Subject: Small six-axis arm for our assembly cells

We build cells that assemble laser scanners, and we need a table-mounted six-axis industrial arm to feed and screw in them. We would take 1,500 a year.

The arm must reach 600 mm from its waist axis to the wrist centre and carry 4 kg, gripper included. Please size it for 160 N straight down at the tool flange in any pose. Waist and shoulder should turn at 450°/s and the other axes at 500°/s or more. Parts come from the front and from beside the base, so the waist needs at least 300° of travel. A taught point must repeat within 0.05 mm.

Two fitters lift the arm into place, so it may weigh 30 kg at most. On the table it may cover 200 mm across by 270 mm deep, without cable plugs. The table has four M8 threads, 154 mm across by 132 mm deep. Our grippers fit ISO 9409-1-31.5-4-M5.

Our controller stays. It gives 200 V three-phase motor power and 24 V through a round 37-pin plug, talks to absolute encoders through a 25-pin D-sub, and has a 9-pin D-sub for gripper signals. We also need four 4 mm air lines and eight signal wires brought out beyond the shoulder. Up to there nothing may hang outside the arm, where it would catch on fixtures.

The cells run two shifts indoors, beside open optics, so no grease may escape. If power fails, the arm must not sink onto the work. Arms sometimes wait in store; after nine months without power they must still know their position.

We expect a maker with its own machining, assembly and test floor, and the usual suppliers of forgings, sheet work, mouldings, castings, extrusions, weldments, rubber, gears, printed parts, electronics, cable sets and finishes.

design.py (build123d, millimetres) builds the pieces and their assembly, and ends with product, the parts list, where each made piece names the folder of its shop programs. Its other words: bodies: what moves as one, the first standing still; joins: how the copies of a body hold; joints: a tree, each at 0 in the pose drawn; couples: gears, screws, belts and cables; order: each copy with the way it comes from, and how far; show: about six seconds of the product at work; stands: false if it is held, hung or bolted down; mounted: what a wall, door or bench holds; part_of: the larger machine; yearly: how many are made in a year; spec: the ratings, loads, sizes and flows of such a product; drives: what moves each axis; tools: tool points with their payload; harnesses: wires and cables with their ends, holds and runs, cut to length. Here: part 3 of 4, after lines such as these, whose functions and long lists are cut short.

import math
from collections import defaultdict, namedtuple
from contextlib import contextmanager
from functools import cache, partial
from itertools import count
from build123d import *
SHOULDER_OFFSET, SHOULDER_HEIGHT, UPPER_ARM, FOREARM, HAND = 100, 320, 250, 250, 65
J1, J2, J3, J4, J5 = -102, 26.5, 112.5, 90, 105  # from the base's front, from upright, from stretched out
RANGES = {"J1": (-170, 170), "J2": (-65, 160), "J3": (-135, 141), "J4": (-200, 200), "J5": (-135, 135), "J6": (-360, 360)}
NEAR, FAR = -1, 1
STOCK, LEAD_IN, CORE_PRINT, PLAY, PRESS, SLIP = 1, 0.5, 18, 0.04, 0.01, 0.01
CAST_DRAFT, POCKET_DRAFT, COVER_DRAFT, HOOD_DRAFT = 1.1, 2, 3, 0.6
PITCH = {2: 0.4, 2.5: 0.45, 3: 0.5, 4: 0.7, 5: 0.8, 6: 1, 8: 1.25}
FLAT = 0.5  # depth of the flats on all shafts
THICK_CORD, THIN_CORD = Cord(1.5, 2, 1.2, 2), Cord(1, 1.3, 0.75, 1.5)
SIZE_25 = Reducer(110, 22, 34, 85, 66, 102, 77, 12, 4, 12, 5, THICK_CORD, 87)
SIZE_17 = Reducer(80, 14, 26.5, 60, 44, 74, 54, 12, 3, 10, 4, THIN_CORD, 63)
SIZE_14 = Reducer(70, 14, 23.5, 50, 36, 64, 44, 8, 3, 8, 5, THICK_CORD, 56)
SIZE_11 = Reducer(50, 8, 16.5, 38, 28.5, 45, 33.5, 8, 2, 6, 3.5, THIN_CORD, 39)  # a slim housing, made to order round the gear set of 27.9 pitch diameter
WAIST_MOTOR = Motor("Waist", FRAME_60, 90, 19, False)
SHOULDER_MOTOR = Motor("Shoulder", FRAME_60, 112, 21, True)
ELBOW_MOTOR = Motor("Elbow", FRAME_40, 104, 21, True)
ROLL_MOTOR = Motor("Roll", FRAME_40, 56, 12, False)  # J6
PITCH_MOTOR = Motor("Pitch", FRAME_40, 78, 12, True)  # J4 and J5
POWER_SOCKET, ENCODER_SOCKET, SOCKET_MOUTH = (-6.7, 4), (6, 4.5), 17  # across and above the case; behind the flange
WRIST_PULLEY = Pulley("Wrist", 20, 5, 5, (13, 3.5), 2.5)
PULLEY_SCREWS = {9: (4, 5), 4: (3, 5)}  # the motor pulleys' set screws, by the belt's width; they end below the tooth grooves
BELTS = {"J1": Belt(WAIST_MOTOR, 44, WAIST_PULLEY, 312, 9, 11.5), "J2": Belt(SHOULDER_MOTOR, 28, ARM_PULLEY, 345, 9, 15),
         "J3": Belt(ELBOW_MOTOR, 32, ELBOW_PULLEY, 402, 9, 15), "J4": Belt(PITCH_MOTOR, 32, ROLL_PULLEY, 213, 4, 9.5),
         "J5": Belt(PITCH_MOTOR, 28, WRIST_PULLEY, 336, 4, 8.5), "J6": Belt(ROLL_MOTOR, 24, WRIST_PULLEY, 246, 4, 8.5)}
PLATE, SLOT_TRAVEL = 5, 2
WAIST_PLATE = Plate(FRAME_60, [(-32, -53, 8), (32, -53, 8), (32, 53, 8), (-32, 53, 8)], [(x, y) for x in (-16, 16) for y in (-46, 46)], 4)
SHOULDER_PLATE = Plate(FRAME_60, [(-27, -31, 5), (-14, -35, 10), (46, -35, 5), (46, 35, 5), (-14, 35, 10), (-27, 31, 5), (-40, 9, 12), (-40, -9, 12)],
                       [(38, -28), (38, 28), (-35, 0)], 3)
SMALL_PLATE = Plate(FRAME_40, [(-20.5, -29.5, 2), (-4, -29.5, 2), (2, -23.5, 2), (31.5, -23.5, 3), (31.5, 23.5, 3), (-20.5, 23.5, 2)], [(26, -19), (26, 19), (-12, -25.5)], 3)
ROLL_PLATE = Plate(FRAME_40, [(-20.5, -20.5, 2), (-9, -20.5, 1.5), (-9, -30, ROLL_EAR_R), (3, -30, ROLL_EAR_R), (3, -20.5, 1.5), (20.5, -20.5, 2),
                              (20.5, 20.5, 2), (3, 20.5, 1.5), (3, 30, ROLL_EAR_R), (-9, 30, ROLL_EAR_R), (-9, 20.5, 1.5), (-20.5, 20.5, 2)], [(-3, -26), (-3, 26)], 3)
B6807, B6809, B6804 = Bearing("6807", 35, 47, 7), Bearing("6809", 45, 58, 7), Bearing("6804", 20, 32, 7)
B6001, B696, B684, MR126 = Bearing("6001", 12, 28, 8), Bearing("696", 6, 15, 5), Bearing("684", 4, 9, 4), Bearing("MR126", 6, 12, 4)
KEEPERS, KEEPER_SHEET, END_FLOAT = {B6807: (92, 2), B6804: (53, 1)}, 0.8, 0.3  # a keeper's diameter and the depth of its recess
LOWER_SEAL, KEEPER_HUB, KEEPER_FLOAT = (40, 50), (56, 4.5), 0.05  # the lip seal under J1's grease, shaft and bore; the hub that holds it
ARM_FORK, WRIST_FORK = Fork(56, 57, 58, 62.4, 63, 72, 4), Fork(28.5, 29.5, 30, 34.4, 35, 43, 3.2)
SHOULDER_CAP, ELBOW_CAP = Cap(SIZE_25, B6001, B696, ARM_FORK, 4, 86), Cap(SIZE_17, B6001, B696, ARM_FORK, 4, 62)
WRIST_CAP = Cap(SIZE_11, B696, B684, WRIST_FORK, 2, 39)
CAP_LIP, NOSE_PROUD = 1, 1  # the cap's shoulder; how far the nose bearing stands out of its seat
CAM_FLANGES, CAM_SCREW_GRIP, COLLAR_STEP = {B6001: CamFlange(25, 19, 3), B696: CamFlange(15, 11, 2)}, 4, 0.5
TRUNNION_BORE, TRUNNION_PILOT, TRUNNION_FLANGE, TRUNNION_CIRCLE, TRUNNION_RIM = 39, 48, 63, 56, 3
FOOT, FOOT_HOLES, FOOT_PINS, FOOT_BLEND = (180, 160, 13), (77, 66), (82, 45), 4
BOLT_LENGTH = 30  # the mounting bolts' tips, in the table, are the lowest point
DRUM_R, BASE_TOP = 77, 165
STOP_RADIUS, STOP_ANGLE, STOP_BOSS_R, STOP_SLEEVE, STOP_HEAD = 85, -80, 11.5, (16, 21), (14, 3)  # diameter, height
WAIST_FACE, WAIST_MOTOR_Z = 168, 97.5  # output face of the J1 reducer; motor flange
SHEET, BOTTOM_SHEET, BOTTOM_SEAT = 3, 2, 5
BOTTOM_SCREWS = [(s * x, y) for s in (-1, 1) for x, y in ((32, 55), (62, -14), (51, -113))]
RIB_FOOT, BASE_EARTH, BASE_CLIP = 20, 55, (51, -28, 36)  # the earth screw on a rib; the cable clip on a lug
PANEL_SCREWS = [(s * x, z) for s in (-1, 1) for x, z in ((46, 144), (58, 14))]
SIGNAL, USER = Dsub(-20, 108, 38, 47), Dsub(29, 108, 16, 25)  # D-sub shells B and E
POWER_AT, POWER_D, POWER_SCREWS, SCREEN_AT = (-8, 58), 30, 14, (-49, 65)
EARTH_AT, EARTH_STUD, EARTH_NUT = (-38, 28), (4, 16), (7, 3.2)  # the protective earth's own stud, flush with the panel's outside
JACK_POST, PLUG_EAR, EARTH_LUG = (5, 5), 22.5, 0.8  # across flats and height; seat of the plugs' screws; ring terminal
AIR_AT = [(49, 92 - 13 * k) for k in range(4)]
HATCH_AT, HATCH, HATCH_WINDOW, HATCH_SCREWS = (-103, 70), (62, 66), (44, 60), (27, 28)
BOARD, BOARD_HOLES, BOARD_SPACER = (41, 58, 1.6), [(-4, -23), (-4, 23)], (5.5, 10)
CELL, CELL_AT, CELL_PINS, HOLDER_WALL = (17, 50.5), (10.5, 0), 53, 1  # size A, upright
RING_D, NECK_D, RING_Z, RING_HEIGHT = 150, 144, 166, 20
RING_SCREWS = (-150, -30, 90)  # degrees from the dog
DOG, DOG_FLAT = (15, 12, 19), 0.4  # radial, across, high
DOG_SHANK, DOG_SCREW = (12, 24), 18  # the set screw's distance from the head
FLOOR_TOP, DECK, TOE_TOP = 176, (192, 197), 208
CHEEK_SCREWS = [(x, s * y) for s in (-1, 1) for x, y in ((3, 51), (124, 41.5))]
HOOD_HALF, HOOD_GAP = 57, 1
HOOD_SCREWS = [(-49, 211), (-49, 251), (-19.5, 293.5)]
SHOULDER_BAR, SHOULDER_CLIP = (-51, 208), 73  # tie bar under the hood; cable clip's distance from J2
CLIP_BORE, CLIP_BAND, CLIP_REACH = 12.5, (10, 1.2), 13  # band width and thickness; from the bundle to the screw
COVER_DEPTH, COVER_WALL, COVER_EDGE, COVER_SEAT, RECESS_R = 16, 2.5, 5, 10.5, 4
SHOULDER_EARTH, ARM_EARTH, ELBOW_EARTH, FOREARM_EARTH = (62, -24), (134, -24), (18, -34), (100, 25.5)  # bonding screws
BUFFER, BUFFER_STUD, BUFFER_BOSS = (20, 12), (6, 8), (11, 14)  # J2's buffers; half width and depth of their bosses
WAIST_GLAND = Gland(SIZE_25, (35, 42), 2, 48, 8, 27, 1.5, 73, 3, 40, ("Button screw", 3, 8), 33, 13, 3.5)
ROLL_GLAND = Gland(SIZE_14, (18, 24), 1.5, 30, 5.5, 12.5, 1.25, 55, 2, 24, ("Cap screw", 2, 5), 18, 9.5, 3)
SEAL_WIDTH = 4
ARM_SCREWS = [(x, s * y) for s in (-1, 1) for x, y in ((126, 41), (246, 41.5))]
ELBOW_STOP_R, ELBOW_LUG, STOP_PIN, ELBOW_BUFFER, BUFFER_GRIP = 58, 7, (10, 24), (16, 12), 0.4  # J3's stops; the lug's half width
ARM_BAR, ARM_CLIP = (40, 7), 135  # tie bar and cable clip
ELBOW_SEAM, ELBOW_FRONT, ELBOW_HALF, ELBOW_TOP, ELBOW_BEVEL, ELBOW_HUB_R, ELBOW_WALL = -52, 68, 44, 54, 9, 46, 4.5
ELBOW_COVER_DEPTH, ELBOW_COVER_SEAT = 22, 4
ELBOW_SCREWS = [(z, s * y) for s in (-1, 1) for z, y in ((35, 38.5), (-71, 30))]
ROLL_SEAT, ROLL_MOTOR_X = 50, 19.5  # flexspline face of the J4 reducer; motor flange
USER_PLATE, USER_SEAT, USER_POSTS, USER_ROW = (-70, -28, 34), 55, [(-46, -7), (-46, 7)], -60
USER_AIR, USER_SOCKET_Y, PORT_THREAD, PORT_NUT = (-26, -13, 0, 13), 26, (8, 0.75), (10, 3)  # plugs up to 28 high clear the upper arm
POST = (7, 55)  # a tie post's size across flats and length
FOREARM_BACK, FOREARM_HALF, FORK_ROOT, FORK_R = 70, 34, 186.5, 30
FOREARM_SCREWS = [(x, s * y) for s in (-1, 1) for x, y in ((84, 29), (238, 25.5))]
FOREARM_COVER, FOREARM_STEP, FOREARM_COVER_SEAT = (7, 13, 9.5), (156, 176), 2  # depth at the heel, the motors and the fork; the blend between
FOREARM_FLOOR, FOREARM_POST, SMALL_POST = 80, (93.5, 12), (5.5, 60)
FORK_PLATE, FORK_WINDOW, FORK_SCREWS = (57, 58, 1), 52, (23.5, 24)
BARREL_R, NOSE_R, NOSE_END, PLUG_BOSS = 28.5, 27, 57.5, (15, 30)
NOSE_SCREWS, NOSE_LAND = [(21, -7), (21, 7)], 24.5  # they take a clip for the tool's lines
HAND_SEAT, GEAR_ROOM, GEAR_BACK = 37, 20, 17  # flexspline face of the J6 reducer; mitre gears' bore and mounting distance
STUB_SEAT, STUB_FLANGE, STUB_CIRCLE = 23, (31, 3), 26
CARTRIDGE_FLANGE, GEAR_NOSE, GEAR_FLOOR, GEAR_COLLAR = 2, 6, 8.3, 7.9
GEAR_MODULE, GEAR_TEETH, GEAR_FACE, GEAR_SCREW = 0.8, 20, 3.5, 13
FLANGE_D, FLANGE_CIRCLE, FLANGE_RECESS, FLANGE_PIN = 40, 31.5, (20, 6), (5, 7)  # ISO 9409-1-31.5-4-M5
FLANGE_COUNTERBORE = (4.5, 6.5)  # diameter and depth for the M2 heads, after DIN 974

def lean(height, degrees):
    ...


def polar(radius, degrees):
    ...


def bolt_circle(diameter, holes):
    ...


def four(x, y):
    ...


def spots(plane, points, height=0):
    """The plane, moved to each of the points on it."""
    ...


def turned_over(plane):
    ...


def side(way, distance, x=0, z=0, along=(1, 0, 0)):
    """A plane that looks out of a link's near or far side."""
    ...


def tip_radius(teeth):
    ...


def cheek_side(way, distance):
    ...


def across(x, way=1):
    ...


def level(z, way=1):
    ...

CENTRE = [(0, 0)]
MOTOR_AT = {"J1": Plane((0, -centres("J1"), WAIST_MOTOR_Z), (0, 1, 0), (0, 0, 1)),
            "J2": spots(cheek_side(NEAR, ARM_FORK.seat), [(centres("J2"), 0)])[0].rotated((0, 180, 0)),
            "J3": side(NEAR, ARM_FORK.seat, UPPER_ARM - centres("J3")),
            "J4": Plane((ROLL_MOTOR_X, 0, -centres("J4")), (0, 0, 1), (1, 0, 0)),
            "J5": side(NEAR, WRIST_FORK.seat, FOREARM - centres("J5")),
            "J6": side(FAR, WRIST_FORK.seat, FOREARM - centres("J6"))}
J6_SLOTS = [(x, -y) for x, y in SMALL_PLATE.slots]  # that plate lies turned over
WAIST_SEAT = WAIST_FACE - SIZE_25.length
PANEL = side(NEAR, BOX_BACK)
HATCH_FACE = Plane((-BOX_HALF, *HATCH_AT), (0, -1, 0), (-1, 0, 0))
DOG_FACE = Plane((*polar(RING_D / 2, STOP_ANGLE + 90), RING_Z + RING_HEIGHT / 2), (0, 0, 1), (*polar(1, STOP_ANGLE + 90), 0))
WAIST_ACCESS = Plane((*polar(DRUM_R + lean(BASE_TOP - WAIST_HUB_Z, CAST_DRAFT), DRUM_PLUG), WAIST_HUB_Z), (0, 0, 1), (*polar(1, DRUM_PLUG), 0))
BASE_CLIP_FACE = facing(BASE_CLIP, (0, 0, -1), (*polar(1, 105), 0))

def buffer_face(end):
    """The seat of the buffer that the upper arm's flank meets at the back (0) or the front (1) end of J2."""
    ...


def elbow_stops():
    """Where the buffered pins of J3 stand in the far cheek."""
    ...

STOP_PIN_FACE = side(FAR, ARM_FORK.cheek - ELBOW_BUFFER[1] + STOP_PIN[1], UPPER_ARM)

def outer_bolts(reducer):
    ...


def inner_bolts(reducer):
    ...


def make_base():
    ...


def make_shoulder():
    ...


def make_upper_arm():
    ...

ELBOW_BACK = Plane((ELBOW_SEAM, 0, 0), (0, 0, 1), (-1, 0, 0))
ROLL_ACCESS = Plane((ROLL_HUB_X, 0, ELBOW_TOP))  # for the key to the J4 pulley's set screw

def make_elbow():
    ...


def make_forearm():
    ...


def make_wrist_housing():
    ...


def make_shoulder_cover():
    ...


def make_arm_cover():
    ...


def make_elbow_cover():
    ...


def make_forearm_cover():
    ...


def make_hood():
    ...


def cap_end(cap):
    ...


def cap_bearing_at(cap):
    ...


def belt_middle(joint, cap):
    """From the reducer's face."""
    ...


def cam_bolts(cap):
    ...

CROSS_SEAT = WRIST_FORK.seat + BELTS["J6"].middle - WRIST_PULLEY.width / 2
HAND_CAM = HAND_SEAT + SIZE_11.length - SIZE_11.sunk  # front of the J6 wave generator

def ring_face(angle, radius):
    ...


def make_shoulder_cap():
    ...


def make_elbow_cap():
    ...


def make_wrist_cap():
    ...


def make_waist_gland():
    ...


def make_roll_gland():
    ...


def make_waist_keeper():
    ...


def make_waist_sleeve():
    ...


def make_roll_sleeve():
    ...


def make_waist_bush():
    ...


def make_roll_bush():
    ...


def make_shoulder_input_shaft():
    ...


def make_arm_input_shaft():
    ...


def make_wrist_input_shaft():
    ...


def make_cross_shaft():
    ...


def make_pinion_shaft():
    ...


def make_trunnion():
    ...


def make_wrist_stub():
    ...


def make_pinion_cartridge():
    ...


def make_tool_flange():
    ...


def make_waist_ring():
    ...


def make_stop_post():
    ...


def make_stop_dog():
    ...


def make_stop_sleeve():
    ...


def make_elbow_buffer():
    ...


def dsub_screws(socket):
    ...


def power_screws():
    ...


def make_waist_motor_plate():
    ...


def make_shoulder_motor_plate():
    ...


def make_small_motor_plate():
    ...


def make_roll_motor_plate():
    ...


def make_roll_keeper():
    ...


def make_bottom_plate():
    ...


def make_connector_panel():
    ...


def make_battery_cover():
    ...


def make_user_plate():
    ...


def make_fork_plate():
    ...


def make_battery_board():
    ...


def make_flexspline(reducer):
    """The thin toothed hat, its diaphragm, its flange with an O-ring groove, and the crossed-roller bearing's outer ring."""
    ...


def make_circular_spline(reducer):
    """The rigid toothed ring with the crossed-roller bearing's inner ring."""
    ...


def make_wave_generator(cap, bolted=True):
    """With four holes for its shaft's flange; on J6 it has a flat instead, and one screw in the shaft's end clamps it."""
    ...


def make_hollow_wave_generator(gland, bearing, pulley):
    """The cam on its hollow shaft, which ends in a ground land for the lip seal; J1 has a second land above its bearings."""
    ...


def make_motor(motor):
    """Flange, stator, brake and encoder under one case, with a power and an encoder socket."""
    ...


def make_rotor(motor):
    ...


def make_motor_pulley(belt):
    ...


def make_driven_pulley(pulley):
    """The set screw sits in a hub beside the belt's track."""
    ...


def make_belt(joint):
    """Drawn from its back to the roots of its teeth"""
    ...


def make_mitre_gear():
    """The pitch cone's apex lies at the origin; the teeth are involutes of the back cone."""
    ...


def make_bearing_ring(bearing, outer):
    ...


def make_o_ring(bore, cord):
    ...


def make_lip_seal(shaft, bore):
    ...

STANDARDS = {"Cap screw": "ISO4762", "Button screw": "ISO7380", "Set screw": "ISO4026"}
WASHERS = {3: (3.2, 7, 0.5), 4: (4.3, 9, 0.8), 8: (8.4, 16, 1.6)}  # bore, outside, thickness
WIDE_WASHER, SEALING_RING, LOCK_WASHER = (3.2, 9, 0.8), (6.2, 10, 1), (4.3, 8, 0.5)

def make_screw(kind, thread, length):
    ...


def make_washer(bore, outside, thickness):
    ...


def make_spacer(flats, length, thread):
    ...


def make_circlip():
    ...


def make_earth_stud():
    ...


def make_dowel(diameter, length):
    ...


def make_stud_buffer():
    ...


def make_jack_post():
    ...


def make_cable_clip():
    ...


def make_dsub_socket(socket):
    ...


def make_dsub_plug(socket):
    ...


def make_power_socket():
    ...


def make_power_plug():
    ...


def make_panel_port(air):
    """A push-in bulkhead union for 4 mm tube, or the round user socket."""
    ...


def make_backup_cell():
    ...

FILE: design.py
def make_cell_holder():
    with BuildPart() as holder:
        Box(CELL[0] + 2 * HOLDER_WALL, CELL_PINS + 3, 14, align=(Align.CENTER, Align.CENTER, Align.MIN))
        with Locations((0, 0, HOLDER_WALL)):
            Box(*CELL, CELL[0], align=(Align.CENTER, Align.CENTER, Align.MIN), mode=Mode.SUBTRACT)
        with Locations((0, 0, -1)), GridLocations(0, CELL_PINS, 1, 2):
            Cylinder(0.5, 4)
    return holder.part


# ---------------------------------------------------------------- parts list

PAINT, SHELL, URETHANE = "#d2d5da paint", "#d2d5da plastic", "#dfe2e6 plastic"
PIECES, MAKERS = {}, {}


def made(material, finish, *makers):
    for maker in makers:
        folder = maker.__name__.removeprefix("make_")
        name = folder.replace("_", " ").capitalize()
        PIECES[name], MAKERS[name] = {"folder": folder, "material": material, "finish": finish}, maker


def bought(name, description, maker, *sizes, **words):
    PIECES[name], MAKERS[name] = {"bought": description, **words}, partial(maker, *sizes)
    return name


def thread_of(diameter, start, end, male=False, pitch=None):
    return {"male": male, "d": diameter, "pitch": pitch or PITCH[diameter], "from": list(start), "to": list(end)}


made("aluminium A356", PAINT, make_base, make_shoulder, make_upper_arm, make_elbow, make_forearm)
made("aluminium A356", "chrome", make_wrist_housing)
made("PC-ABS V0", SHELL, make_hood, make_shoulder_cover, make_arm_cover, make_elbow_cover, make_forearm_cover)
made("acetal (POM)", "white plastic", make_waist_bush, make_roll_bush)
made("TPU", URETHANE, make_stop_sleeve, make_elbow_buffer)
made("aluminium 6061-T6", "aluminium", make_wrist_cap, make_wrist_stub, make_pinion_cartridge, make_waist_gland, make_roll_gland,
     make_waist_sleeve, make_roll_sleeve, make_waist_keeper)
made("steel C45", "blackened steel", make_shoulder_cap, make_elbow_cap, make_shoulder_input_shaft, make_arm_input_shaft, make_wrist_input_shaft,
     make_cross_shaft, make_pinion_shaft, make_trunnion)
made("steel C45", "chrome", make_tool_flange, make_waist_ring)
made("alloy steel 42CrMo4", "zinc steel", make_stop_post)
made("alloy steel 42CrMo4", "blackened steel", make_stop_dog)
made("mild steel S235", "zinc steel", make_waist_motor_plate, make_shoulder_motor_plate, make_small_motor_plate, make_roll_motor_plate,
     make_roll_keeper, make_bottom_plate)
made("mild steel S235", "chrome", make_connector_panel)
made("mild steel S235", PAINT, make_battery_cover, make_user_plate, make_fork_plate)
made("FR4", "green plastic", make_battery_board)

MOTOR_RATINGS = {WAIST_MOTOR: (400, 1300), SHOULDER_MOTOR: (400, 1750), ELBOW_MOTOR: (150, 850), ROLL_MOTOR: (50, 360), PITCH_MOTOR: (50, 560)}  # watts, grams
GEARING = {"J1": (SIZE_25, 25, 50, 1500), "J2": (SIZE_25, 25, 50, 1310), "J3": (SIZE_17, 17, 80, 570),
           "J4": (SIZE_14, 14, 50, 450), "J5": (SIZE_11, 11, 100, 150), "J6": (SIZE_11, 11, 50, 150)}  # size, ratio, grams


def screw(kind, thread, length):
    """Every screw of a drive, and each set screw, goes in with medium thread locker."""
    return bought(f"{kind} M{thread}x{length}", f"{STANDARDS[kind]} M{thread}x{length}", make_screw, kind, thread, length, finish="zinc steel")


def washer(thread):
    return bought(f"Washer M{thread}", f"ISO7089 M{thread}", make_washer, *WASHERS[thread])


def spacer(name, size, thread):
    return bought(name, f"hexagon spacer M{thread} x {size[1]}, tapped", make_spacer, *size, thread, material="steel", finish="zinc steel",
                  threads=[thread_of(thread, (0, 0, 0), (0, 0, size[1]))])


def reducer_parts(joint, cam_maker, *cam_sizes):
    reducer, size, ratio, grams = GEARING[joint]
    unit = f"strain wave reducer size {size}, {ratio}:1, with crossed-roller bearing and lip seal" + ", hollow" * (joint in ("J1", "J4"))
    holes = [thread_of(reducer.thread, (x, y, reducer.length), (x, y, reducer.length - 3 * reducer.thread)) for x, y in inner_bolts(reducer)]
    steel, kind = {"material": "steel", "finish": "steel"}, f"{size}x{ratio}" if joint in ("J2", "J5") else size
    return (bought(f"Flexspline {kind}", unit, make_flexspline, reducer, grams=round(0.5 * grams), **steel),
            bought(f"Circular spline {kind}", unit, make_circular_spline, reducer, grams=round(0.38 * grams), threads=holes, **steel),
            bought(f"Wave generator {kind}", unit, cam_maker, *cam_sizes, grams=round(0.12 * grams), **steel))


def panel_port(name, description, air):
    return bought(name, description, make_panel_port, air, material="brass", finish="zinc steel", grams=7,
                  threads=[thread_of(PORT_THREAD[0], (0, 0, 0), (0, 0, -7.5), True, PORT_THREAD[1])])


def fit_port_nuts(link, sheet, points):
    nut = bought("Port nut", "the bulkhead fitting's lock nut", make_spacer, *PORT_NUT, PORT_THREAD[0], material="brass", finish="zinc steel",
                 threads=[thread_of(PORT_THREAD[0], (0, 0, 0), (0, 0, PORT_NUT[1]), pitch=PORT_THREAD[1])])
    put_all(nut, link, turned_over(sheet), [(x, -y) for x, y in points])


# ---------------------------------------------------------------- where each copy lies, in the order of assembly

FRAMES = {"base": Pos(0, 0, BOLT_LENGTH - FOOT[2] - WASHERS[8][2])}
FRAMES["shoulder"] = FRAMES["base"] * Rot(0, 0, 90 + J1)
FRAMES["upper arm"] = FRAMES["shoulder"] * Pos(SHOULDER_OFFSET, 0, SHOULDER_HEIGHT) * Rot(0, J2 - 90, 0)
FRAMES["elbow"] = FRAMES["upper arm"] * Pos(UPPER_ARM, 0, 0) * Rot(0, J3, 0)
FRAMES["forearm"] = FRAMES["elbow"] * Rot(J4, 0, 0)
FRAMES["wrist"] = FRAMES["flange"] = FRAMES["forearm"] * Pos(FOREARM, 0, 0) * Rot(0, J5, 0)
CHAIN = dict(zip(RANGES, zip(list(FRAMES), list(FRAMES)[1:])))  # joint: the link that carries it, the link that it moves
PLACES, BODIES, JOINS, JOINTS, COUPLES, MOTORS, NAMED, STEPS = defaultdict(list), defaultdict(list), [], [], [], {}, {}, [[]]


def on(link, plane=Plane.XY):
    """A plane of a link, in the product's frame."""
    return Plane(FRAMES[link] * plane.location)


def listed(vector):
    return [round(v, 5) for v in vector]


def copy(piece, body, plane):
    PLACES[piece].append(plane.location)
    BODIES[body].append(name := f"{piece}-{len(PLACES[piece])}")
    return name


def step(names, way, travel=None, **words):
    STEPS[-1].append({"put": names, **({"from": listed(way), "travel": travel or 200} if way and STEPS[-1] else {}), **words})


def put(piece, body, plane, way=1, travel=None):
    """One copy, which comes along its own axis from above (1) or below (-1)."""
    step([name := copy(piece, body, plane)], plane.z_dir * way, travel)
    return name


def put_all(piece, body, plane, points, height=0, travel=None):
    step(names := [copy(piece, body, p) for p in spots(plane, points, height)], plane.z_dir, travel)
    return names


def lead_in(piece, body, planes, *moves):
    """Copies that come round a corner; the moves lead from their places outward."""
    step(names := [copy(piece, body, plane) for plane in planes], None, path=[listed(move) for move in moves])
    return names


@contextmanager
def bench(name, way, travel=None):
    """What is built aside and goes in as one."""
    STEPS.append([])
    yield
    steps = STEPS.pop()
    STEPS[-1].append({"group": name, "steps": steps})
    step(["@" + name], way, travel)


def hinge(name, carrier, body, plane, **words):
    JOINTS.append({"name": name, "type": "hinge", "on": carrier, "moves": body, "at": listed(plane.origin), "axis": listed(plane.z_dir), **words})


def put_bearing(bearing, plane, still, turning_body, way):
    """Gives the outer and the inner ring."""
    standard = bearing in (B6001, B696, B684, B6804)
    unit = f"BEARING {bearing.name}" if standard else f"sealed ball bearing {bearing.name}-2RS, {bearing.bore} x {bearing.outer} x {bearing.width}"
    words = {} if standard else {"material": "steel", "finish": "steel"}
    outer = copy(bought(f"Bearing {bearing.name} outer ring", unit, make_bearing_ring, bearing, True, **words), still, plane)
    inner = copy(bought(f"Bearing {bearing.name} inner ring", unit, make_bearing_ring, bearing, False, **words), turning_body, plane)
    step([outer, inner], plane.z_dir * way)
    return outer, inner


def fit_bearing(bearing, plane, housing, still, turning_body, way=1):
    """Presses a bearing into its housing, and gives its inner ring."""
    outer, inner = put_bearing(bearing, plane, still, turning_body, way)
    JOINS.append([outer, housing, "press"])
    return inner


def press(rings, shaft):
    JOINS.extend([ring, shaft, "press"] for ring in rings)


def fit_set_screw(body, plane, height, bore, thread, length):
    put(screw("Set screw", thread, length), body, Plane(plane.from_local_coords((bore / 2 - FLAT + length, 0, height)), plane.z_dir, plane.x_dir))


def fit_pulley(joint, body, plane, way=1):
    """The plane lies in the middle of the belt and looks toward the hub."""
    pulley = BELTS[joint].driven
    hub, height = pulley.hub[0] / 2, (pulley.width + pulley.hub[1]) / 2
    piece = bought(f"{pulley.name} pulley", f"timing pulley {pulley.teeth}-3GT-{BELTS[joint].width} with hub, bore {pulley.bore}", make_driven_pulley, pulley,
                   material="aluminium", finish="aluminium", threads=[thread_of(pulley.thread, (hub, 0, height), (pulley.bore / 2 - 1, 0, height))])
    NAMED[joint + " pulley"] = put(piece, body, plane, way), body
    fit_set_screw(body, plane, height, pulley.bore, pulley.thread, math.floor(hub - pulley.bore / 2 + FLAT))


def fit_o_ring(name, bore, cord, link, plane):
    put(bought(name, f"ORING {bore:g}x{cord.d}", make_o_ring, bore, cord.d, material="rubber NBR"), link, plane, -1)


def seal_pilot(name, bore, cord, link, shoulder):
    """The O-ring is a little stretched into its groove."""
    fit_o_ring(name, math.ceil(2 * (bore - 2 * cord.depth) - 1) / 2, cord, link, shoulder.offset(-cord.at))


def seal_spline(joint, link, face):
    reducer, size = GEARING[joint][:2]
    seal_pilot(f"O-ring {size}", reducer.bore, reducer.cord, link, face)


def fit_reducer(joint, parts, link, floor, extra=0):
    """The unit goes in with its O-ring greased into the flexspline's flange."""
    reducer, size = GEARING[joint][:2]
    with bench(joint + " reducer unit", floor.z_dir):
        step(parts, None)
        fit_o_ring(f"Flange O-ring {size}", reducer.seal, reducer.cord, link, floor.offset(reducer.cord.depth / 2))
    length = {SIZE_25: 30, SIZE_17: 20, SIZE_14: 20, SIZE_11: 12}[reducer] + extra
    put_all(screw("Cap screw", reducer.thread, length), link, floor, outer_bolts(reducer), reducer.ring)


def fit_lip_seal(name, shaft, bore, link, plane, housing, way=1):
    seal = bought(name, f"shaft lip seal {shaft} x {bore} x {SEAL_WIDTH}", make_lip_seal, shaft, bore, material="rubber NBR", finish="black rubber")
    press([put(seal, link, plane, way)], housing)  # its rubber rim is 0.2 larger when free


def fit_clip(name, link, face):
    clip = put(bought("Cable clip", f"P-clip for {CLIP_BORE} mm bundles", make_cable_clip, material="PA6", finish="white plastic"), link, face)
    put(screw("Button screw", 3, 8), link, face.offset(2 * CLIP_BAND[1]))
    NAMED[name + " clip"] = clip, spots(face, [(0, -CLIP_REACH)], CLIP_BORE / 2 + CLIP_BAND[1])[0]


def fit_earth(link, face, place, rings=1):
    """A bonding screw on a bare, machined spot."""
    spot = on(link, spots(face, [place])[0])
    NAMED[link + " earth"] = put(screw("Button screw", 3, 4 + 2 * rings), link, spot.offset(rings * EARTH_LUG)), spot


def fit_motor(joint, plate_name, plate, sockets, flipped=False):
    """The motor, its plate and its pulley go in together; the belt follows, and the plate's slots tension it."""
    belt, link, body = BELTS[joint], CHAIN[joint][0].replace("wrist", "forearm"), joint + " motor"
    motor, frame, flange, (watts, grams) = belt.motor, belt.motor.frame, on(link, MOTOR_AT[joint]), MOTOR_RATINGS[belt.motor]
    unit = f"AC servo motor 200 V {watts} W, {frame.square} mm flange, 17-bit absolute encoder" + ", 24 V brake" * motor.brake
    case_plane = Plane(flange.location * Rot(0, 0, sockets))
    with bench(joint + " motor unit", flange.z_dir * (-1 if joint in ("J1", "J4") else 1)):
        case = copy(bought(f"{motor.name} motor", unit, make_motor, motor, material="aluminium", finish="black paint", grams=round(0.8 * grams)), link, case_plane)
        rotor = copy(bought(f"{motor.name} rotor", unit, make_rotor, motor, material="steel", finish="steel", grams=round(0.2 * grams)), body, flange)
        step([case, rotor], None)
        put(plate_name, link, turned_over(flange.offset(PLATE)) if flipped else flange, -1 if flipped else 1)
        put_all(screw("Cap screw", frame.thread, frame.flange + PLATE), link, turned_over(case_plane), [polar(frame.circle / 2, -a) for a in frame.angles], frame.flange)
        hole = thread_of(PULLEY_SCREWS[belt.width][0], (tip_radius(belt.teeth), 0, 0), (frame.shaft / 2 - 1, 0, 0))
        pulley = put(bought(f"Motor pulley {belt.teeth}x{belt.width}", f"flanged timing pulley {belt.teeth}-3GT-{belt.width}, bore {frame.shaft}", make_motor_pulley, belt,
                            material="aluminium", finish="aluminium", threads=[hole]), body, flange.offset(belt.middle))
        fit_set_screw(body, flange, belt.middle, frame.shaft, *PULLEY_SCREWS[belt.width])
    face, slots = turned_over(flange) if joint in ("J1", "J4") else flange.offset(PLATE), J6_SLOTS if flipped else plate.slots
    put_all(washer(plate.thread), link, face, slots)
    put_all(screw("Cap screw", plate.thread, 2 * plate.thread + 4), link, face, slots, WASHERS[plate.thread][2])
    band = copy(bought(f"{joint} belt", f"timing belt {belt.length}-3GT-{belt.width}", make_belt, joint, material="rubber", finish="black rubber"), link, flange.offset(belt.middle))
    step([band], None, in_place="threaded")  # endless: it is slipped over the flangeless driven pulley
    hinge(body, link, body, flange)
    driven, shaft = NAMED[joint + " pulley"]
    COUPLES.append({"follows": body, "drive": shaft, "between": [pulley, driven], "belt": band})
    MOTORS[joint] = case, rotor, case_plane


def gear_down(joint, cam, output, ratio):
    COUPLES.append({"follows": joint + " input", "drive": joint, "ratio": ratio, "between": [cam, output], "unit": True})


def fit_hollow_drive(joint, housing, floor, bearing, gland, key_way):
    """J1 and J4: the flexspline stands still, the circular spline turns the next link, and the harness runs through the middle."""
    (link, child), body, (reducer, _, ratio, _) = CHAIN[joint], joint + " input", GEARING[joint]
    flex, spline, cam = reducer_parts(joint, make_hollow_wave_generator, gland, bearing, pulley := BELTS[joint].driven)
    rings = [fit_bearing(bearing, floor.offset(-1 - k * bearing.width), housing, link, body) for k in (2, 1)]
    if gland is WAIST_GLAND:
        fit_lip_seal("Waist lower seal", *LOWER_SEAL, link, turned_over(floor.offset(KEEPER_HUB[1] - SEAL_WIDTH)), put("Waist keeper", link, floor), -1)
    else:
        put("Roll keeper", link, floor.offset(-KEEPERS[bearing][1]))
    keyed = Plane(floor.origin, key_way, floor.z_dir)
    output = Plane(floor.location * Rot(0, 0, 90 + AXES[joint][1]))
    fit_reducer(joint, [copy(flex, link, floor), spline := copy(spline, child, output), cam := copy(cam, body, keyed)], link, floor)
    press(rings, cam)
    fit_pulley(joint, body, turned_over(keyed.offset(-1 - 2 * bearing.width - pulley.neck[1] - pulley.width / 2)))
    hinge(body, link, body, floor)
    gear_down(joint, cam, spline, ratio + 1)


def fit_gland(joint, name, gland, face):
    link = CHAIN[joint][1]
    with bench(joint + " gland unit", face.z_dir):
        cover = put(f"{name} gland", link, face)
        seal_spline(joint, link, face)
        fit_lip_seal(f"{name} seal", *gland.seal, link, face, cover, -1)
        sleeve = put(f"{name} sleeve", link, face)
        put_all(screw(*gland.screw), link, face, bolt_circle(gland.circle, 4), gland.top + gland.rim)
        press([put(f"{name} bush", link, turned_over(face.offset(-gland.reach)))], sleeve)


def fit_pitch_reducer(joint, cap, housing):
    """J2, J3 and J5: the flexspline lies in the moving link, the circular spline against the fork's near cheek."""
    (carrier, link), reducer = CHAIN[joint], cap.reducer
    floor = on(link, side(NEAR, cap.fork.face - reducer.length))
    flex, spline, _ = reducer_parts(joint, make_wave_generator, cap)
    fit_bearing(cap.nose, floor.offset(NOSE_PROUD - cap.nose.width), housing, link, joint + " input")
    NAMED[joint + " flexspline"] = copy(flex, link, floor)
    fit_reducer(joint, [NAMED[joint + " flexspline"], copy(spline, carrier, cheek_face(joint, NEAR, cap.fork.face - reducer.length))], link, floor)


def cheek_face(joint, way, distance):
    return on(CHAIN[joint][0], cheek_side(way, distance) if joint == "J2" else side(way, distance, UPPER_ARM if joint == "J3" else FOREARM))


def fit_input_cap(joint, cap, cap_name, shaft_name):
    link, body, reducer, face = CHAIN[joint][0], joint + " input", cap.reducer, cheek_face(joint, NEAR, cap.fork.face)
    with bench(joint + " input unit", face.z_dir):
        housing = put(cap_name, link, face)
        seal_spline(joint, link, face)
        ring = fit_bearing(cap.bearing, face.offset(cap_bearing_at(cap)), housing, link, body, -1)
        press([ring], put(shaft_name, body, face, -1))
        middle = face.offset(belt_middle(joint, cap))
        fit_pulley(joint, body, *((middle, 1) if cap is WRIST_CAP else (turned_over(middle), -1)))
        cam = put(reducer_parts(joint, make_wave_generator, cap)[2], body, back := turned_over(face.offset(-reducer.sunk)))
        put_all(screw("Cap screw", CAM_FLANGES[cap.bearing].thread, reducer.cam + CAM_SCREW_GRIP), body, back, cam_bolts(cap), reducer.cam)
    put_all(screw("Cap screw", reducer.thread, 4 * reducer.thread + 4), link, face, inner_bolts(reducer), cap_end(cap))
    hinge(body, link, body, turned_over(face))
    gear_down(joint, cam, NAMED[joint + " flexspline"], -GEARING[joint][2])


def fit_support(link, housing, carrier):
    fit_bearing(B6809, on(link, side(FAR, ARM_FORK.hub - B6809.width)), housing, link, carrier)


def fit_trunnion(joint, clip_at):
    link, face = CHAIN[joint][0], cheek_face(joint, FAR, ARM_FORK.seat)
    put("Trunnion", link, face)
    put_all(screw("Button screw", 3, 8), link, face, bolt_circle(TRUNNION_CIRCLE, 4), TRUNNION_RIM)
    fit_clip(joint, link, spots(face, [(clip_at, CLIP_REACH)])[0])


def fit_mitre_gear(body, plane):
    gear = put(bought("Mitre gear", f"hardened mitre gear, module {GEAR_MODULE}, {GEAR_TEETH} teeth, bore {MR126.bore}", make_mitre_gear, material="steel", finish="steel",
                      threads=[thread_of(3, (6.5, 0, GEAR_SCREW), (2, 0, GEAR_SCREW))]), body, plane, -1)
    fit_set_screw(body, plane, GEAR_SCREW, MR126.bore, 3, 4)
    return gear


def fit_gear_shaft(housing_name, shaft_name, body, plane, tooth_turn):
    """The first bearing is pressed up to the shaft's collar by its inner ring, and then into the housing by its outer ring.
    The second is pressed on both rings at once, while the collar and the housing stand on the anvil."""
    housing, turned = put(housing_name, "wrist", plane), Plane(plane.location * Rot(0, 0, tooth_turn))
    with bench(f"{shaft_name.lower()} and bearing", plane.z_dir):
        shaft = put(shaft_name, body, turned)
        outer, inner = put_bearing(MR126, plane.offset(HAND_SEAT - MR126.width), "wrist", body, -1)
    press([outer], housing)
    press([inner, fit_bearing(MR126, plane.offset(GEAR_BACK), housing, "wrist", body, -1)], shaft)
    hinge(body, "wrist", body, plane)
    return fit_mitre_gear(body, turned)


def fit_forearm_cover(way):
    rim = on("forearm", side(way, WRIST_FORK.rim))
    way_in = rim.z_dir * 20, rim.x_dir * 300
    lead_in("Forearm cover", "forearm", [rim], *way_in)
    lead_in(screw("Button screw", 3, 8), "forearm", spots(rim, FOREARM_SCREWS, FOREARM_COVER_SEAT), *way_in)


def fit_buffer(end):
    piece = bought("Shoulder buffer", "urethane stud buffer {} x {}, M{} x {}".format(*BUFFER, *BUFFER_STUD), make_stud_buffer, material="TPU", finish=URETHANE, grams=10,
                   threads=[thread_of(BUFFER_STUD[0], (0, 0, 0), (0, 0, -BUFFER_STUD[1]), True)])
    face = on("shoulder", buffer_face(end))
    lead_in(piece, "shoulder", [face], face.z_dir * 10, (face.z_dir if end else face.y_dir) * 150)


def assemble_base():
    put("Base", "base", table := on("base"))
    fit_hollow_drive("J1", "Base-1", table.offset(WAIST_SEAT), B6807, WAIST_GLAND, (0, -1, 0))
    put(screw("Set screw", 6, 6), "base", on("base", WAIST_ACCESS))
    fit_motor("J1", "Waist motor plate", WAIST_PLATE, 180)
    fit_clip("J1", "base", on("base", BASE_CLIP_FACE))
    fit_earth("base", level(RIB_FOOT + STOCK, -1), (BASE_EARTH, 0))
    stop = spots(table, [polar(STOP_RADIUS, STOP_ANGLE)], BASE_TOP)[0]
    with bench("stop unit", stop.z_dir):
        press([put("Stop post", "base", stop)], "Base-1")
        put("Stop sleeve", "base", stop, -1)


def bolt_down():
    bolt = bought("Mounting bolt", f"ISO4762 M8x{BOLT_LENGTH}", make_screw, "Cap screw", 8, BOLT_LENGTH, finish="blackened steel", hosted=True)
    NAMED["bolts"] = []
    for spot in spots(on("base"), four(*FOOT_HOLES), FOOT[2]):
        way_in = (0, 0, BOLT_LENGTH + 5), (2 * spot.origin.X, 0, 0)
        lead_in(washer(8), "base", [spot], *way_in)
        NAMED["bolts"] += lead_in(bolt, "base", [spot.offset(WASHERS[8][2])], *way_in)


def assemble_shoulder():
    fit_gland("J1", "Waist", WAIST_GLAND, on("shoulder", level(WAIST_FACE)))
    with bench("shoulder unit", Vector(0, 0, 1)):
        put("Shoulder", "shoulder", on("shoulder"))
        dog = on("shoulder", DOG_FACE.offset(-DOG_FLAT))
        put("Waist ring", "shoulder", ring := on("base", Plane((0, 0, RING_Z), dog.z_dir)), -1)
        put("Stop dog", "shoulder", dog := Plane(dog.origin, (0, 0, -1), dog.z_dir))
        fit_set_screw("shoulder", dog, -DOG_SCREW, DOG_SHANK[0], 4, 4)
        for angle in RING_SCREWS:
            put(screw("Set screw", 5, 4), "shoulder", Plane(ring.location * ring_face(angle, NECK_D / 2 - 0.1).offset(4).location))
    floor = on("shoulder", level(FLOOR_TOP))
    lead_in(screw("Cap screw", 4, 16), "shoulder", spots(floor, inner_bolts(SIZE_25)), floor.z_dir * 60, floor.x_dir * -200)
    fit_buffer(1)


def assemble_upper_arm():
    with bench("upper arm unit", on("upper arm").x_dir):
        put("Upper arm", "upper arm", on("upper arm"))
        fit_support("upper arm", "Upper arm-1", "shoulder")
        for spot in spots(on("upper arm", STOP_PIN_FACE), elbow_stops(), -STOP_PIN[1]):
            press([pin := put(bought("Stop pin", "ISO2338 {}x{}".format(*STOP_PIN), make_dowel, *STOP_PIN), "upper arm", spot)], "Upper arm-1")
            press([put("Elbow buffer", "upper arm", spot, -1, 30)], pin)
        fit_pitch_reducer("J2", SHOULDER_CAP, "Upper arm-1")
    fit_trunnion("J2", SHOULDER_CLIP)
    fit_input_cap("J2", SHOULDER_CAP, "Shoulder cap", "Shoulder input shaft")
    fit_motor("J2", "Shoulder motor plate", SHOULDER_PLATE, -90)
    fit_earth("shoulder", cheek_side(FAR, ARM_FORK.seat), SHOULDER_EARTH)
    fit_earth("upper arm", side(FAR, ARM_FORK.seat), ARM_EARTH)


def assemble_elbow():
    elbow = on("elbow")
    put("Elbow", "elbow", elbow)
    fit_pitch_reducer("J3", ELBOW_CAP, "Elbow-1")
    fit_hollow_drive("J4", "Elbow-1", on("elbow", across(ROLL_SEAT)), B6804, ROLL_GLAND, elbow.z_dir)
    put(screw("Set screw", 6, 6), "elbow", on("elbow", ROLL_ACCESS.offset(0.5)))
    fit_motor("J4", "Roll motor plate", ROLL_PLATE, -90)
    fit_earth("elbow", ELBOW_BACK, ELBOW_EARTH, 2)
    roof = on("elbow", level(ELBOW_TOP - ELBOW_WALL, -1))
    NAMED["elbow posts"] = [copy(spacer("Tie post", POST, 4), "elbow", p) for p in spots(roof, [(x, -y) for x, y in USER_POSTS])]
    step(NAMED["elbow posts"], -elbow.x_dir)
    top = on("elbow", level(USER_SEAT))
    with bench("user plate unit", top.z_dir):
        put("User plate", "elbow", top)
        NAMED["arm air"] = put_all(panel_port("Air fitting", "push-in bulkhead union for 4 mm tube", True), "elbow", top, [(USER_ROW, y) for y in USER_AIR], SHEET)
        put_all(panel_port("Hand socket", "round panel socket, 8 pins and a screen tag", False), "elbow", top, [(USER_ROW, USER_SOCKET_Y)], SHEET)
        fit_port_nuts("elbow", top, [(USER_ROW, y) for y in (*USER_AIR, USER_SOCKET_Y)])
    put_all(screw("Button screw", 4, 16), "elbow", top, USER_POSTS, SHEET)


def assemble_forearm():
    fit_gland("J4", "Roll", ROLL_GLAND, on("forearm", across(ROLL_SEAT + SIZE_14.length)))
    step([copy("Forearm", "forearm", on("forearm"))], on("forearm").x_dir)
    put_all(screw("Cap screw", 3, 12), "forearm", on("forearm", across(FOREARM_FLOOR)), inner_bolts(SIZE_14))
    root = on("forearm", across(FORK_ROOT))
    put("Fork plate", "forearm", root)
    put_all(screw("Button screw", 3, 6), "forearm", root, four(*FORK_SCREWS), FORK_PLATE[2])
    put(spacer("Small tie post", SMALL_POST, 3), "forearm", on("forearm", side(FAR, -WRIST_FORK.cheek, *FOREARM_POST)))
    put_all(screw("Button screw", 3, 10), "forearm", on("forearm", side(NEAR, WRIST_FORK.floor)), [FOREARM_POST])
    fit_earth("forearm", side(FAR, WRIST_FORK.seat), FOREARM_EARTH)


def assemble_wrist():
    nose, pivot, mesh = on("wrist", across(0)), on("wrist", side(FAR, 0)), 180 / GEAR_TEETH + J5 - 90
    flex, spline, cam = reducer_parts("J6", make_wave_generator, WRIST_CAP, False)
    with bench("wrist unit", on("forearm").x_dir):
        put("Wrist housing", "wrist", on("wrist"))
        fit_pitch_reducer("J5", WRIST_CAP, "Wrist housing-1")
        port = on("wrist", across(-PLUG_BOSS[1], -1))
        put(bought("Sealing washer", "copper sealing washer DIN 7603, 6 x 10 x 1", make_washer, *SEALING_RING, material="copper", finish="copper"), "wrist", port)
        put(screw("Button screw", 6, 8), "wrist", port.offset(SEALING_RING[2]))
        put_all(screw("Button screw", 3, 6), "wrist", on("wrist", level(-NOSE_LAND, -1)), NOSE_SCREWS)
    fit_input_cap("J5", WRIST_CAP, "Wrist cap", "Wrist input shaft")
    with bench("pinion unit", nose.z_dir):
        pinion = fit_gear_shaft("Pinion cartridge", "Pinion shaft", "J6 input", nose, mesh)
    with bench("stub unit", pivot.z_dir):
        gear = fit_gear_shaft("Wrist stub", "Cross shaft", "J6 cross shaft", pivot, 90 - J5)
        seal_pilot("Stub O-ring", GEAR_ROOM, THIN_CORD, "wrist", pivot.offset(STUB_SEAT))
    put_all(screw("Cap screw", 2, 8), "wrist", pivot, bolt_circle(STUB_CIRCLE, 4), STUB_SEAT + STUB_FLANGE[1])
    press([fit_bearing(B6804, pivot.offset(WRIST_FORK.cheek), "Forearm-1", "forearm", "wrist")], "Wrist stub-1")
    JOINS.append([put(bought("Circlip", "circlip DIN 471, 20 x 1.2", make_circlip, material="spring steel", finish="blackened steel"), "wrist", pivot.offset(HAND_SEAT)), "Wrist stub-1", "snap"])
    fit_pulley("J6", "J6 cross shaft", Plane(pivot.offset(CROSS_SEAT + WRIST_PULLEY.width / 2).location * Rot(0, 0, 90 - J5)))
    floor = nose.offset(HAND_SEAT)
    fit_reducer("J6", [copy(flex, "wrist", floor), spline := copy(spline, "flange", floor)], "wrist", floor, 2 * CARTRIDGE_FLANGE)
    cam = put(cam, "J6 input", Plane(nose.offset(HAND_CAM - SIZE_11.cam).location * Rot(0, 0, mesh)))
    put(bought("Wide washer M3", "wide washer ISO7093 M3", make_washer, *WIDE_WASHER, material="steel", finish="zinc steel"), "J6 input", nose.offset(HAND_CAM))
    put(screw("Button screw", 3, 6), "J6 input", nose.offset(HAND_CAM + WIDE_WASHER[2]))
    gear_down("J6", cam, spline, GEARING["J6"][2] + 1)
    COUPLES.append({"follows": "J6 cross shaft", "drive": "J6 input", "ratio": -1, "between": [gear, pinion]})  # J5 also turns J6 by 1/51, which the controller cancels
    with bench("tool flange unit", nose.z_dir):
        put("Tool flange", "flange", nose)
        seal_spline("J6", "flange", floor.offset(SIZE_11.length))
    put_all(screw("Cap screw", 2, 10), "flange", nose, inner_bolts(SIZE_11), HAND - FLANGE_COUNTERBORE[1])
    fit_lip_seal("Flange seal", FLANGE_D, SIZE_11.outer, "wrist", nose.offset(NOSE_END), "Wrist housing-1")
    fit_motor("J5", "Small motor plate", SMALL_PLATE, 0)
    fit_motor("J6", "Small motor plate", SMALL_PLATE, 180, True)


def assemble_fore_unit():
    """Elbow, forearm and wrist are built on the bench, and hung in the upper arm's fork."""
    with bench("elbow and forearm unit", on("upper arm").x_dir):
        assemble_elbow()
        fit_support("elbow", "Elbow-1", "upper arm")
        assemble_forearm()
        assemble_wrist()
    fit_trunnion("J3", ARM_CLIP - UPPER_ARM)
    fit_input_cap("J3", ELBOW_CAP, "Elbow cap", "Arm input shaft")
    fit_motor("J3", "Small motor plate", SMALL_PLATE, 0)


def fit_earth_nut(face):
    """Each ring on the earth stud has a lock washer and a nut of its own, reached from below; gives the face for the next ring."""
    way_in, under_nut = (face.z_dir * EARTH_STUD[1], (0, 0, -100)), face.offset(EARTH_LUG + LOCK_WASHER[2])
    lock = bought("Lock washer", "serrated lock washer DIN 6798 A4.3", make_washer, *LOCK_WASHER, material="spring steel", finish="zinc steel")
    lead_in(lock, "base", [face.offset(EARTH_LUG)], *way_in)
    lead_in(bought("Earth nut", f"ISO4032 M{EARTH_STUD[0]}", make_spacer, *EARTH_NUT, EARTH_STUD[0]), "base", [under_nut], *way_in)
    return under_nut.offset(EARTH_NUT[1])

def close_base():
    bottom, panel, hatch = (on("base", plane) for plane in (level(BOTTOM_SEAT - BOTTOM_SHEET), PANEL, HATCH_FACE))
    under, face, earth = turned_over(bottom), panel.offset(SHEET), turned_over(spots(panel, [EARTH_AT])[0])
    dsubs = (("Signal", SIGNAL, 25), ("User", USER, 9))
    jack_post = bought("Jack post", "D-sub jack post M3, male and female", make_jack_post, material="brass", finish="zinc steel",
                       threads=[thread_of(3, (0, 0, 0), (0, 0, -5), True), thread_of(3, (0, 0, JACK_POST[1]), (0, 0, 0.5))])
    with bench("panel unit", panel.z_dir):
        put("Connector panel", "base", panel)
        press([stud := put(bought("Earth stud", "STUD M{}x{}".format(*EARTH_STUD), make_earth_stud), "base", earth.offset(-SHEET), -1)], "Connector panel-1")
        NAMED["base air"] = put_all("Air fitting", "base", face, AIR_AT)
        fit_port_nuts("base", panel, AIR_AT)
        put_all(bought("Power socket", "round flange socket, 37 pins, 250 V 7.5 A", make_power_socket, material="zinc", finish="black paint", grams=60,
                       threads=[thread_of(POWER_D, (0, 0, 5), (0, 0, 16), True, 1.5)]), "base", face, [POWER_AT])
        put_all(screw("Button screw", 3, 6), "base", face, power_screws(), 3)
        NAMED["screen screw"] = put_all(screw("Button screw", 4, 6), "base", face, [SCREEN_AT], EARTH_LUG)[0]
        for name, socket, pins in dsubs:
            put_all(bought(f"{name} socket", f"D-sub {pins} panel socket, solder cups", make_dsub_socket, socket, material="steel", finish="zinc steel", grams=pins // 2 + 3), "base", face, [socket[:2]])
            put_all(jack_post, "base", face, dsub_screws(socket), 1)
        NAMED["supply earth"], NAMED["panel earth"] = (stud, earth), (stud, second := fit_earth_nut(earth))
    put_all(screw("Button screw", 4, 10), "base", face, PANEL_SCREWS)
    fit_earth_nut(second)
    for name, socket, pins in dsubs:
        put_all(bought(f"{name} plug", f"D-sub {pins} plug in a metal hood", make_dsub_plug, socket, material="zinc", finish="zinc steel", grams=2 * pins + 25), "base", face, [socket[:2]])
        put_all(screw("Cap screw", 3, 20), "base", face, dsub_screws(socket), PLUG_EAR)
    put_all(bought("Power plug", "round cable plug, 37 pins, 250 V 7.5 A", make_power_plug, material="zinc", finish="black paint", grams=110,
                   threads=[thread_of(POWER_D, (0, 0, 6), (0, 0, 16), False, 1.5)]), "base", face, [POWER_AT])
    inward = turned_over(hatch)
    with bench("battery unit", hatch.z_dir):
        put("Battery cover", "base", hatch)
        put_all(spacer("Board spacer", BOARD_SPACER, 3), "base", inward, BOARD_HOLES)
        put_all(screw("Button screw", 3, 6), "base", hatch, [(x, -y) for x, y in BOARD_HOLES], SHEET)
        board = put("Battery board", "base", inward.offset(BOARD_SPACER[1]))
        put_all(screw("Button screw", 3, 6), "base", inward, BOARD_HOLES, BOARD_SPACER[1] + BOARD[2])
        place = spots(inward, [CELL_AT], BOARD_SPACER[1] + BOARD[2])[0]
        holder = put(bought("Cell holder", "spring clip holder for an A cell, with solder pins", make_cell_holder, material="PA6", finish="black plastic"), "base", place)
        cell = bought("Backup cell", "primary cell ER17505, 3.6 V 3600 mAh", make_backup_cell, material="steel", finish="#6a4fa0 plastic", grams=24)
        JOINS.extend([[holder, board, "solder"], [put(cell, "base", place.offset(HOLDER_WALL)), holder, "clamp"]])  # by its two contact springs
    put_all(screw("Button screw", 3, 8), "base", hatch, four(*HATCH_SCREWS), SHEET)
    put("Bottom plate", "base", bottom, -1)
    put_all(screw("Button screw", 4, 10), "base", under, [(x, -y) for x, y in BOTTOM_SCREWS])


def fit_covers():
    hood = copy("Hood", "shoulder", on("shoulder"))
    step([hood], on("shoulder").x_dir * -0.6 + (0, 0, 0.8))
    fit_buffer(0)
    for way in (NEAR, FAR):
        seats = [on("shoulder", side(way, HOOD_HALF - lean(z - DECK[1], HOOD_DRAFT), x, z)) for x, z in HOOD_SCREWS]
        step([copy(screw("Button screw", 3, 8), "shoulder", p) for p in seats], seats[0].z_dir)
        for piece, link, rim, screws in (("Shoulder cover", "shoulder", cheek_side(way, ARM_FORK.rim), CHEEK_SCREWS), ("Arm cover", "upper arm", side(way, ARM_FORK.rim), ARM_SCREWS)):
            put(piece, link, on(link, rim))
            put_all(screw("Cap screw", 3, 16), link, on(link, rim), screws, COVER_SEAT)
        fit_forearm_cover(way)
    put("Elbow cover", "elbow", on("elbow", ELBOW_BACK))
    put_all(screw("Cap screw", 3, 10), "elbow", on("elbow", ELBOW_BACK), ELBOW_SCREWS, ELBOW_COVER_SEAT)


AXES = {"J1": (level(WAIST_FACE), J1), "J2": (side(FAR, 0), J2), "J3": (side(FAR, 0), J3),
        "J4": (across(FOREARM_BACK), J4), "J5": (side(FAR, 0), J5), "J6": (across(NOSE_END), 0)}
for axis_name, (axis_plane, angle) in AXES.items():
    hinge(axis_name, *CHAIN[axis_name], on(CHAIN[axis_name][1], axis_plane), range=[end - angle for end in RANGES[axis_name]])
for stage in (assemble_base, assemble_shoulder, assemble_upper_arm, assemble_fore_unit, close_base, fit_covers, bolt_down):
    stage()


# ---------------------------------------------------------------- wiring
# The controller's cabinet holds the amplifiers, the brake relays and the stop circuit, which cuts the 200 V and the 24 V
# and shorts the phases through resistors, so that J1 and J6 do not coast.
# 200 V three-phase, by the power socket: J1 and J2 2.6 A (4.7 A at peak torque), J3 1.2 A (2.9), J4 to J6 0.6 A (1.9), each with its own earth.
# 24 V, by the power socket: the brakes of J2 to J5, 0.3 A each.
# 5 V, by the signal socket: six encoders, 0.1 A each; supply and RS-485 are screened pairs, whose drains meet at pin 25.
# 3.6 V, from the battery board: the encoders' turn counters, 60 microamperes each, each with its own feed and return.
# The 3600 mAh cell lasts 10000 hours without mains.
# A 0.75 mm2 protective conductor runs from a stud of its own inside the panel to every link up to the forearm.
# Four screened user pairs and four 4 mm air lines run from the connector panel to the user plate on the elbow.
# The sockets' tails are soldered on the bench, and plug into the arm's loom behind the panel and in the elbow, as the wrist's loom does.
# Through a joint the wires lie loose and greased, so that each twists by itself; the ties are closed at the middle of its travel.

def at(link, *point):
    return listed(on(link).from_local_coords(point))


def toward(link, *way):
    return listed((on(link).from_local_coords(way) - on(link).origin).normalized())


def tie(piece, link, point, way):
    return {"tie": piece, "at": at(link, *point), "along": toward(link, *way)}


def clipped(joint, way):
    piece, eye = NAMED[joint + " clip"]
    return {"by": piece, "at": listed(eye.origin), "along": listed(eye.x_dir * way)}


def end_at(piece, by, plane, pins=None):
    """An end that leaves a plane on its underside."""
    cups = {"pins": {str(k): listed(plane.from_local_coords((*p, 0))) for k, p in enumerate(pins, 1)}} if pins else {}
    return {"on": piece, "by": by, "at": listed(plane.origin), "out": listed(-plane.z_dir), "row": listed(plane.x_dir), **cups}


def behind_panel(piece, by, place, depth, pins=None):
    return end_at(piece, by, spots(on("base", PANEL), [place], SHEET - depth)[0], pins)


def under_user_plate(piece, by, y, pins=None):
    return end_at(piece, by, spots(on("elbow"), [(USER_ROW, y)], USER_SEAT + SHEET - 11)[0], pins)


def dsub_pins(pins):
    return [((k - (n - 1) / 2) * 2.77, y) for n, y in ((pins // 2 + 1, 1.42), (pins // 2, -1.42)) for k in range(n)]


def earth_ring(link, way, layer=0):
    piece, spot = NAMED[link + " earth"]
    return {"on": piece, "by": "ring M3" if link in FRAMES else "ring M4", "at": listed(spot.offset(layer * EARTH_LUG).origin),
            "out": toward(link if link in FRAMES else "base", *way), "row": listed(spot.z_dir)}


def drain_splice(link, point, way):
    return {"by": "splice", "body": link, "at": at(link, *point), "along": toward(link, *way)}


def inline(name, other, way):
    """One half of a plug pair; way is 1 on the arm's loom and -1 on its mate."""
    by, link, point, out, row, _ = PAIRS[name]
    return {"by": by, "body": link, "at": at(link, *point), "out": toward(link, *(way * v for v in out)), "row": toward(link, *row),
            "mates": f"{other}.{name}", "keyed": f"marker sleeve {name}"}


def motor_ends(*joints):
    ends = {}
    for joint in joints:
        motor, (case, _, plane) = BELTS[joint].motor, MOTORS[joint]
        for name, by, (x, up) in (("drive", f"Micro-Fit 2x{2 + motor.brake}", POWER_SOCKET), ("encoder", "JST GH 8", ENCODER_SOCKET)):
            ends[f"{joint} {name}"] = end_at(case, by, spots(plane, [(x, motor.frame.square / 2 + up)], -SOCKET_MOUTH)[0]) | {"keyed": f"marker sleeve {joint}"}
    return ends


def drive_cores(joint):
    """Net, wire and current of each pin of a motor's power plug."""
    motor = BELTS[joint].motor
    size, amps = {400: ("AWG22", 2.6), 150: ("AWG26", 1.2), 50: ("AWG26", 0.6)}[MOTOR_RATINGS[motor][0]]
    cores = [(f"{joint}_{phase}", size, f"600 V {colour}", amps) for phase, colour in zip("UVW", ("red", "white", "black"))] + [("PE", size, "green-yellow", 0)]
    cores += [(f"{joint}_BRAKE_24V", "AWG26", "yellow", 0.3), (f"{joint}_BRAKE_0V", "AWG26", "brown", 0.3)] * motor.brake
    return [(net, f"{gauge} {ROBOT_WIRE} {colour}", load) for net, gauge, colour, load in cores]


def encoder_cores(joint):
    """Two pairs, each followed by its drain, and the battery's feed and return."""
    cores = [("+5V", "red", 0.1), ("GND", "black", 0.1), DRAIN, (f"{joint}_DATA_A", "blue", 0.02), (f"{joint}_DATA_B", "violet", 0.02), DRAIN,
             ("VBAT", "orange", 0.001), ("GND", "brown", 0.001)]
    return [(net, f"AWG28 {ROBOT_WIRE} {colour}", load) for net, colour, load in cores]


def user_cores():
    cores = [core for k in (1, 3, 5, 7) for core in ((f"USER_{k}", "grey", 0.5), (f"USER_{k + 1}", "white", 0.5), DRAIN)]
    return [(net, f"AWG28 {ROBOT_WIRE} {colour}", load) for net, colour, load in cores]


def pin_counters():
    """Each end's pins are taken in turn."""
    return defaultdict(partial(count, 1))


def singles(pins, start, end, cores):
    return [[net, f"{start}.{next(pins[start])}", f"{end}.{next(pins[end])}", wire, load] for net, wire, load in cores]


def screened(pins, start, end, cores):
    cores = [[net, str(next(pins[start])), str(next(pins[end])), wire.split()[-1], load] for net, wire, load in cores]
    return [{"kind": f"2x{PAIR_CORE} screened twisted pair robot cable", "d": PAIR_D, "from": start, "to": end, "cores": cores[k:k + 3]} for k in range(0, len(cores), 3)]


def bonding(*links):
    return [["PE", f"{a} earth.1", f"{b} earth.1", EARTH_WIRE] for a, b in zip(links, links[1:])]


def tail_wires(socket, names, screen_pin=None):
    """From a socket's solder cups to its plug pairs; the drains meet in a splice."""
    cups, wires = count(1), [["SCREEN", f"{socket}.{screen_pin}", "drains.1", f"AWG24 {ROBOT_WIRE} green", 0]] * bool(screen_pin)
    for name in names:
        for pin, (net, wire, load) in enumerate(PAIRS[name].cores, 1):
            wires.append([net, "drains.1" if net == "SCREEN" else f"{socket}.{next(cups)}", f"{name}.{pin}", wire, load])
    return wires


def arm_wires():
    pins, wires = pin_counters(), bonding("panel", "base", "shoulder", "upper arm", "elbow")
    cables = screened(pins, "user pair", "hand pair", user_cores())
    cables += [{"kind": "PU hose 4x2.5", "d": 4, "from": f"air in {k}", "to": f"air out {k}"} for k in AIR_LINES]
    for half, joints in HALVES.items():
        for joint in joints:
            unit, cores = "wrist" if joint in WRIST_JOINTS else joint, encoder_cores(joint)
            wires += singles(pins, f"power {half}", f"{unit} drive", drive_cores(joint))
            cables += screened(pins, f"signal {half}", f"{unit} encoder", cores[:6])
            wires += singles(pins, "battery", f"{unit} encoder", cores[6:])
    return {"wires": wires, "cables": cables}


def wrist_wires():
    pins, wires, cables = pin_counters(), bonding("elbow", "forearm"), []
    for joint in WRIST_JOINTS:
        wires += singles(pins, "wrist drive", f"{joint} drive", drive_cores(joint))
        cables += screened(pins, "wrist encoder", f"{joint} encoder", encoder_cores(joint)[:6])
        wires += singles(pins, "wrist encoder", f"{joint} encoder", encoder_cores(joint)[6:])
    return {"wires": wires, "cables": cables}


def lead(name, end, place, height, kind, diameter, length, to):
    """A cable or hose that hangs from the connector panel and goes on to the cell."""
    mouth = spots(on("base", PANEL), [place], SHEET + height)[0]
    ends = {"panel": end | {"at": listed(mouth.origin), "out": listed(mouth.z_dir)}, "cell": {"by": "open", "at": at("base", *to), "out": [0, 0.6, 0.8]}}
    return {"name": name, "ends": ends, "runs": [["panel", length, "cell"]], "cables": [{"kind": kind, "d": diameter, "from": "panel", "to": "cell"}]}


ROBOT_WIRE, AIR_LINES, DRAIN = "flex torsion PTFE", (1, 2, 3, 4), ("SCREEN", "green", 0)
EARTH_WIRE = f"0.75 mm2 {ROBOT_WIRE} green-yellow"
PAIR_CORE, PAIR_D = 0.05, 1.2  # mm2 and diameter: thin-walled PFA cores under a spiral screen, made for torsion
# Plugs A and B differ in their housings, and have one pin order: the motor without a brake comes first.
HALVES, WRIST_JOINTS = {"A": ("J1", "J2", "J3"), "B": ("J6", "J5", "J4")}, ("J6", "J5")
Pair = namedtuple("Pair", "by link at out row cores")
PAIRS = {**{f"power {half}": Pair(f"Micro-Fit 2x{ways}", "base", (4, -118, z), (1, 0, 0), (0, 1, 0), [core for joint in HALVES[half] for core in drive_cores(joint)])
            for half, ways, z in (("A", 8, 31), ("B", 9, 19))},
         **{f"signal {half}": Pair(f"DF11 2x{ways}", "base", (-4, -114, z), (1, 0, 0), (0, 1, 0), [core for joint in HALVES[half] for core in encoder_cores(joint)[:6]])
            for half, ways, z in (("A", 9, 125), ("B", 10, 134))},
         "user pair": Pair("DF11 2x6", "base", (24, -124, 74), (0, 0, -1), (1, 0, 0), user_cores()),
         "hand pair": Pair("DF11 2x6", "elbow", (-64, 16, 8), (0, -1, 0), (0, 0, 1), user_cores()),
         "wrist drive": Pair("Micro-Fit 2x5", "elbow", (-58, 8, -14), (0, -1, 0), (1, 0, 0), None),
         "wrist encoder": Pair("DF11 2x8", "elbow", (-58, 8, -25), (0, -1, 0), (1, 0, 0), None)}
MATES = {"Power tail": ("power A", "power B"), "Signal tail": ("signal A", "signal B"), "User tail": ("user pair",),
         "Hand tail": ("hand pair",), "Wrist": ("wrist drive", "wrist encoder")}


def mates(harness, **words):
    return {name: inline(name, "Arm", -1) | words for name in MATES[harness]}


POWER_CUPS = bolt_circle(21, 18) + bolt_circle(14, 12) + bolt_circle(7, 6) + CENTRE
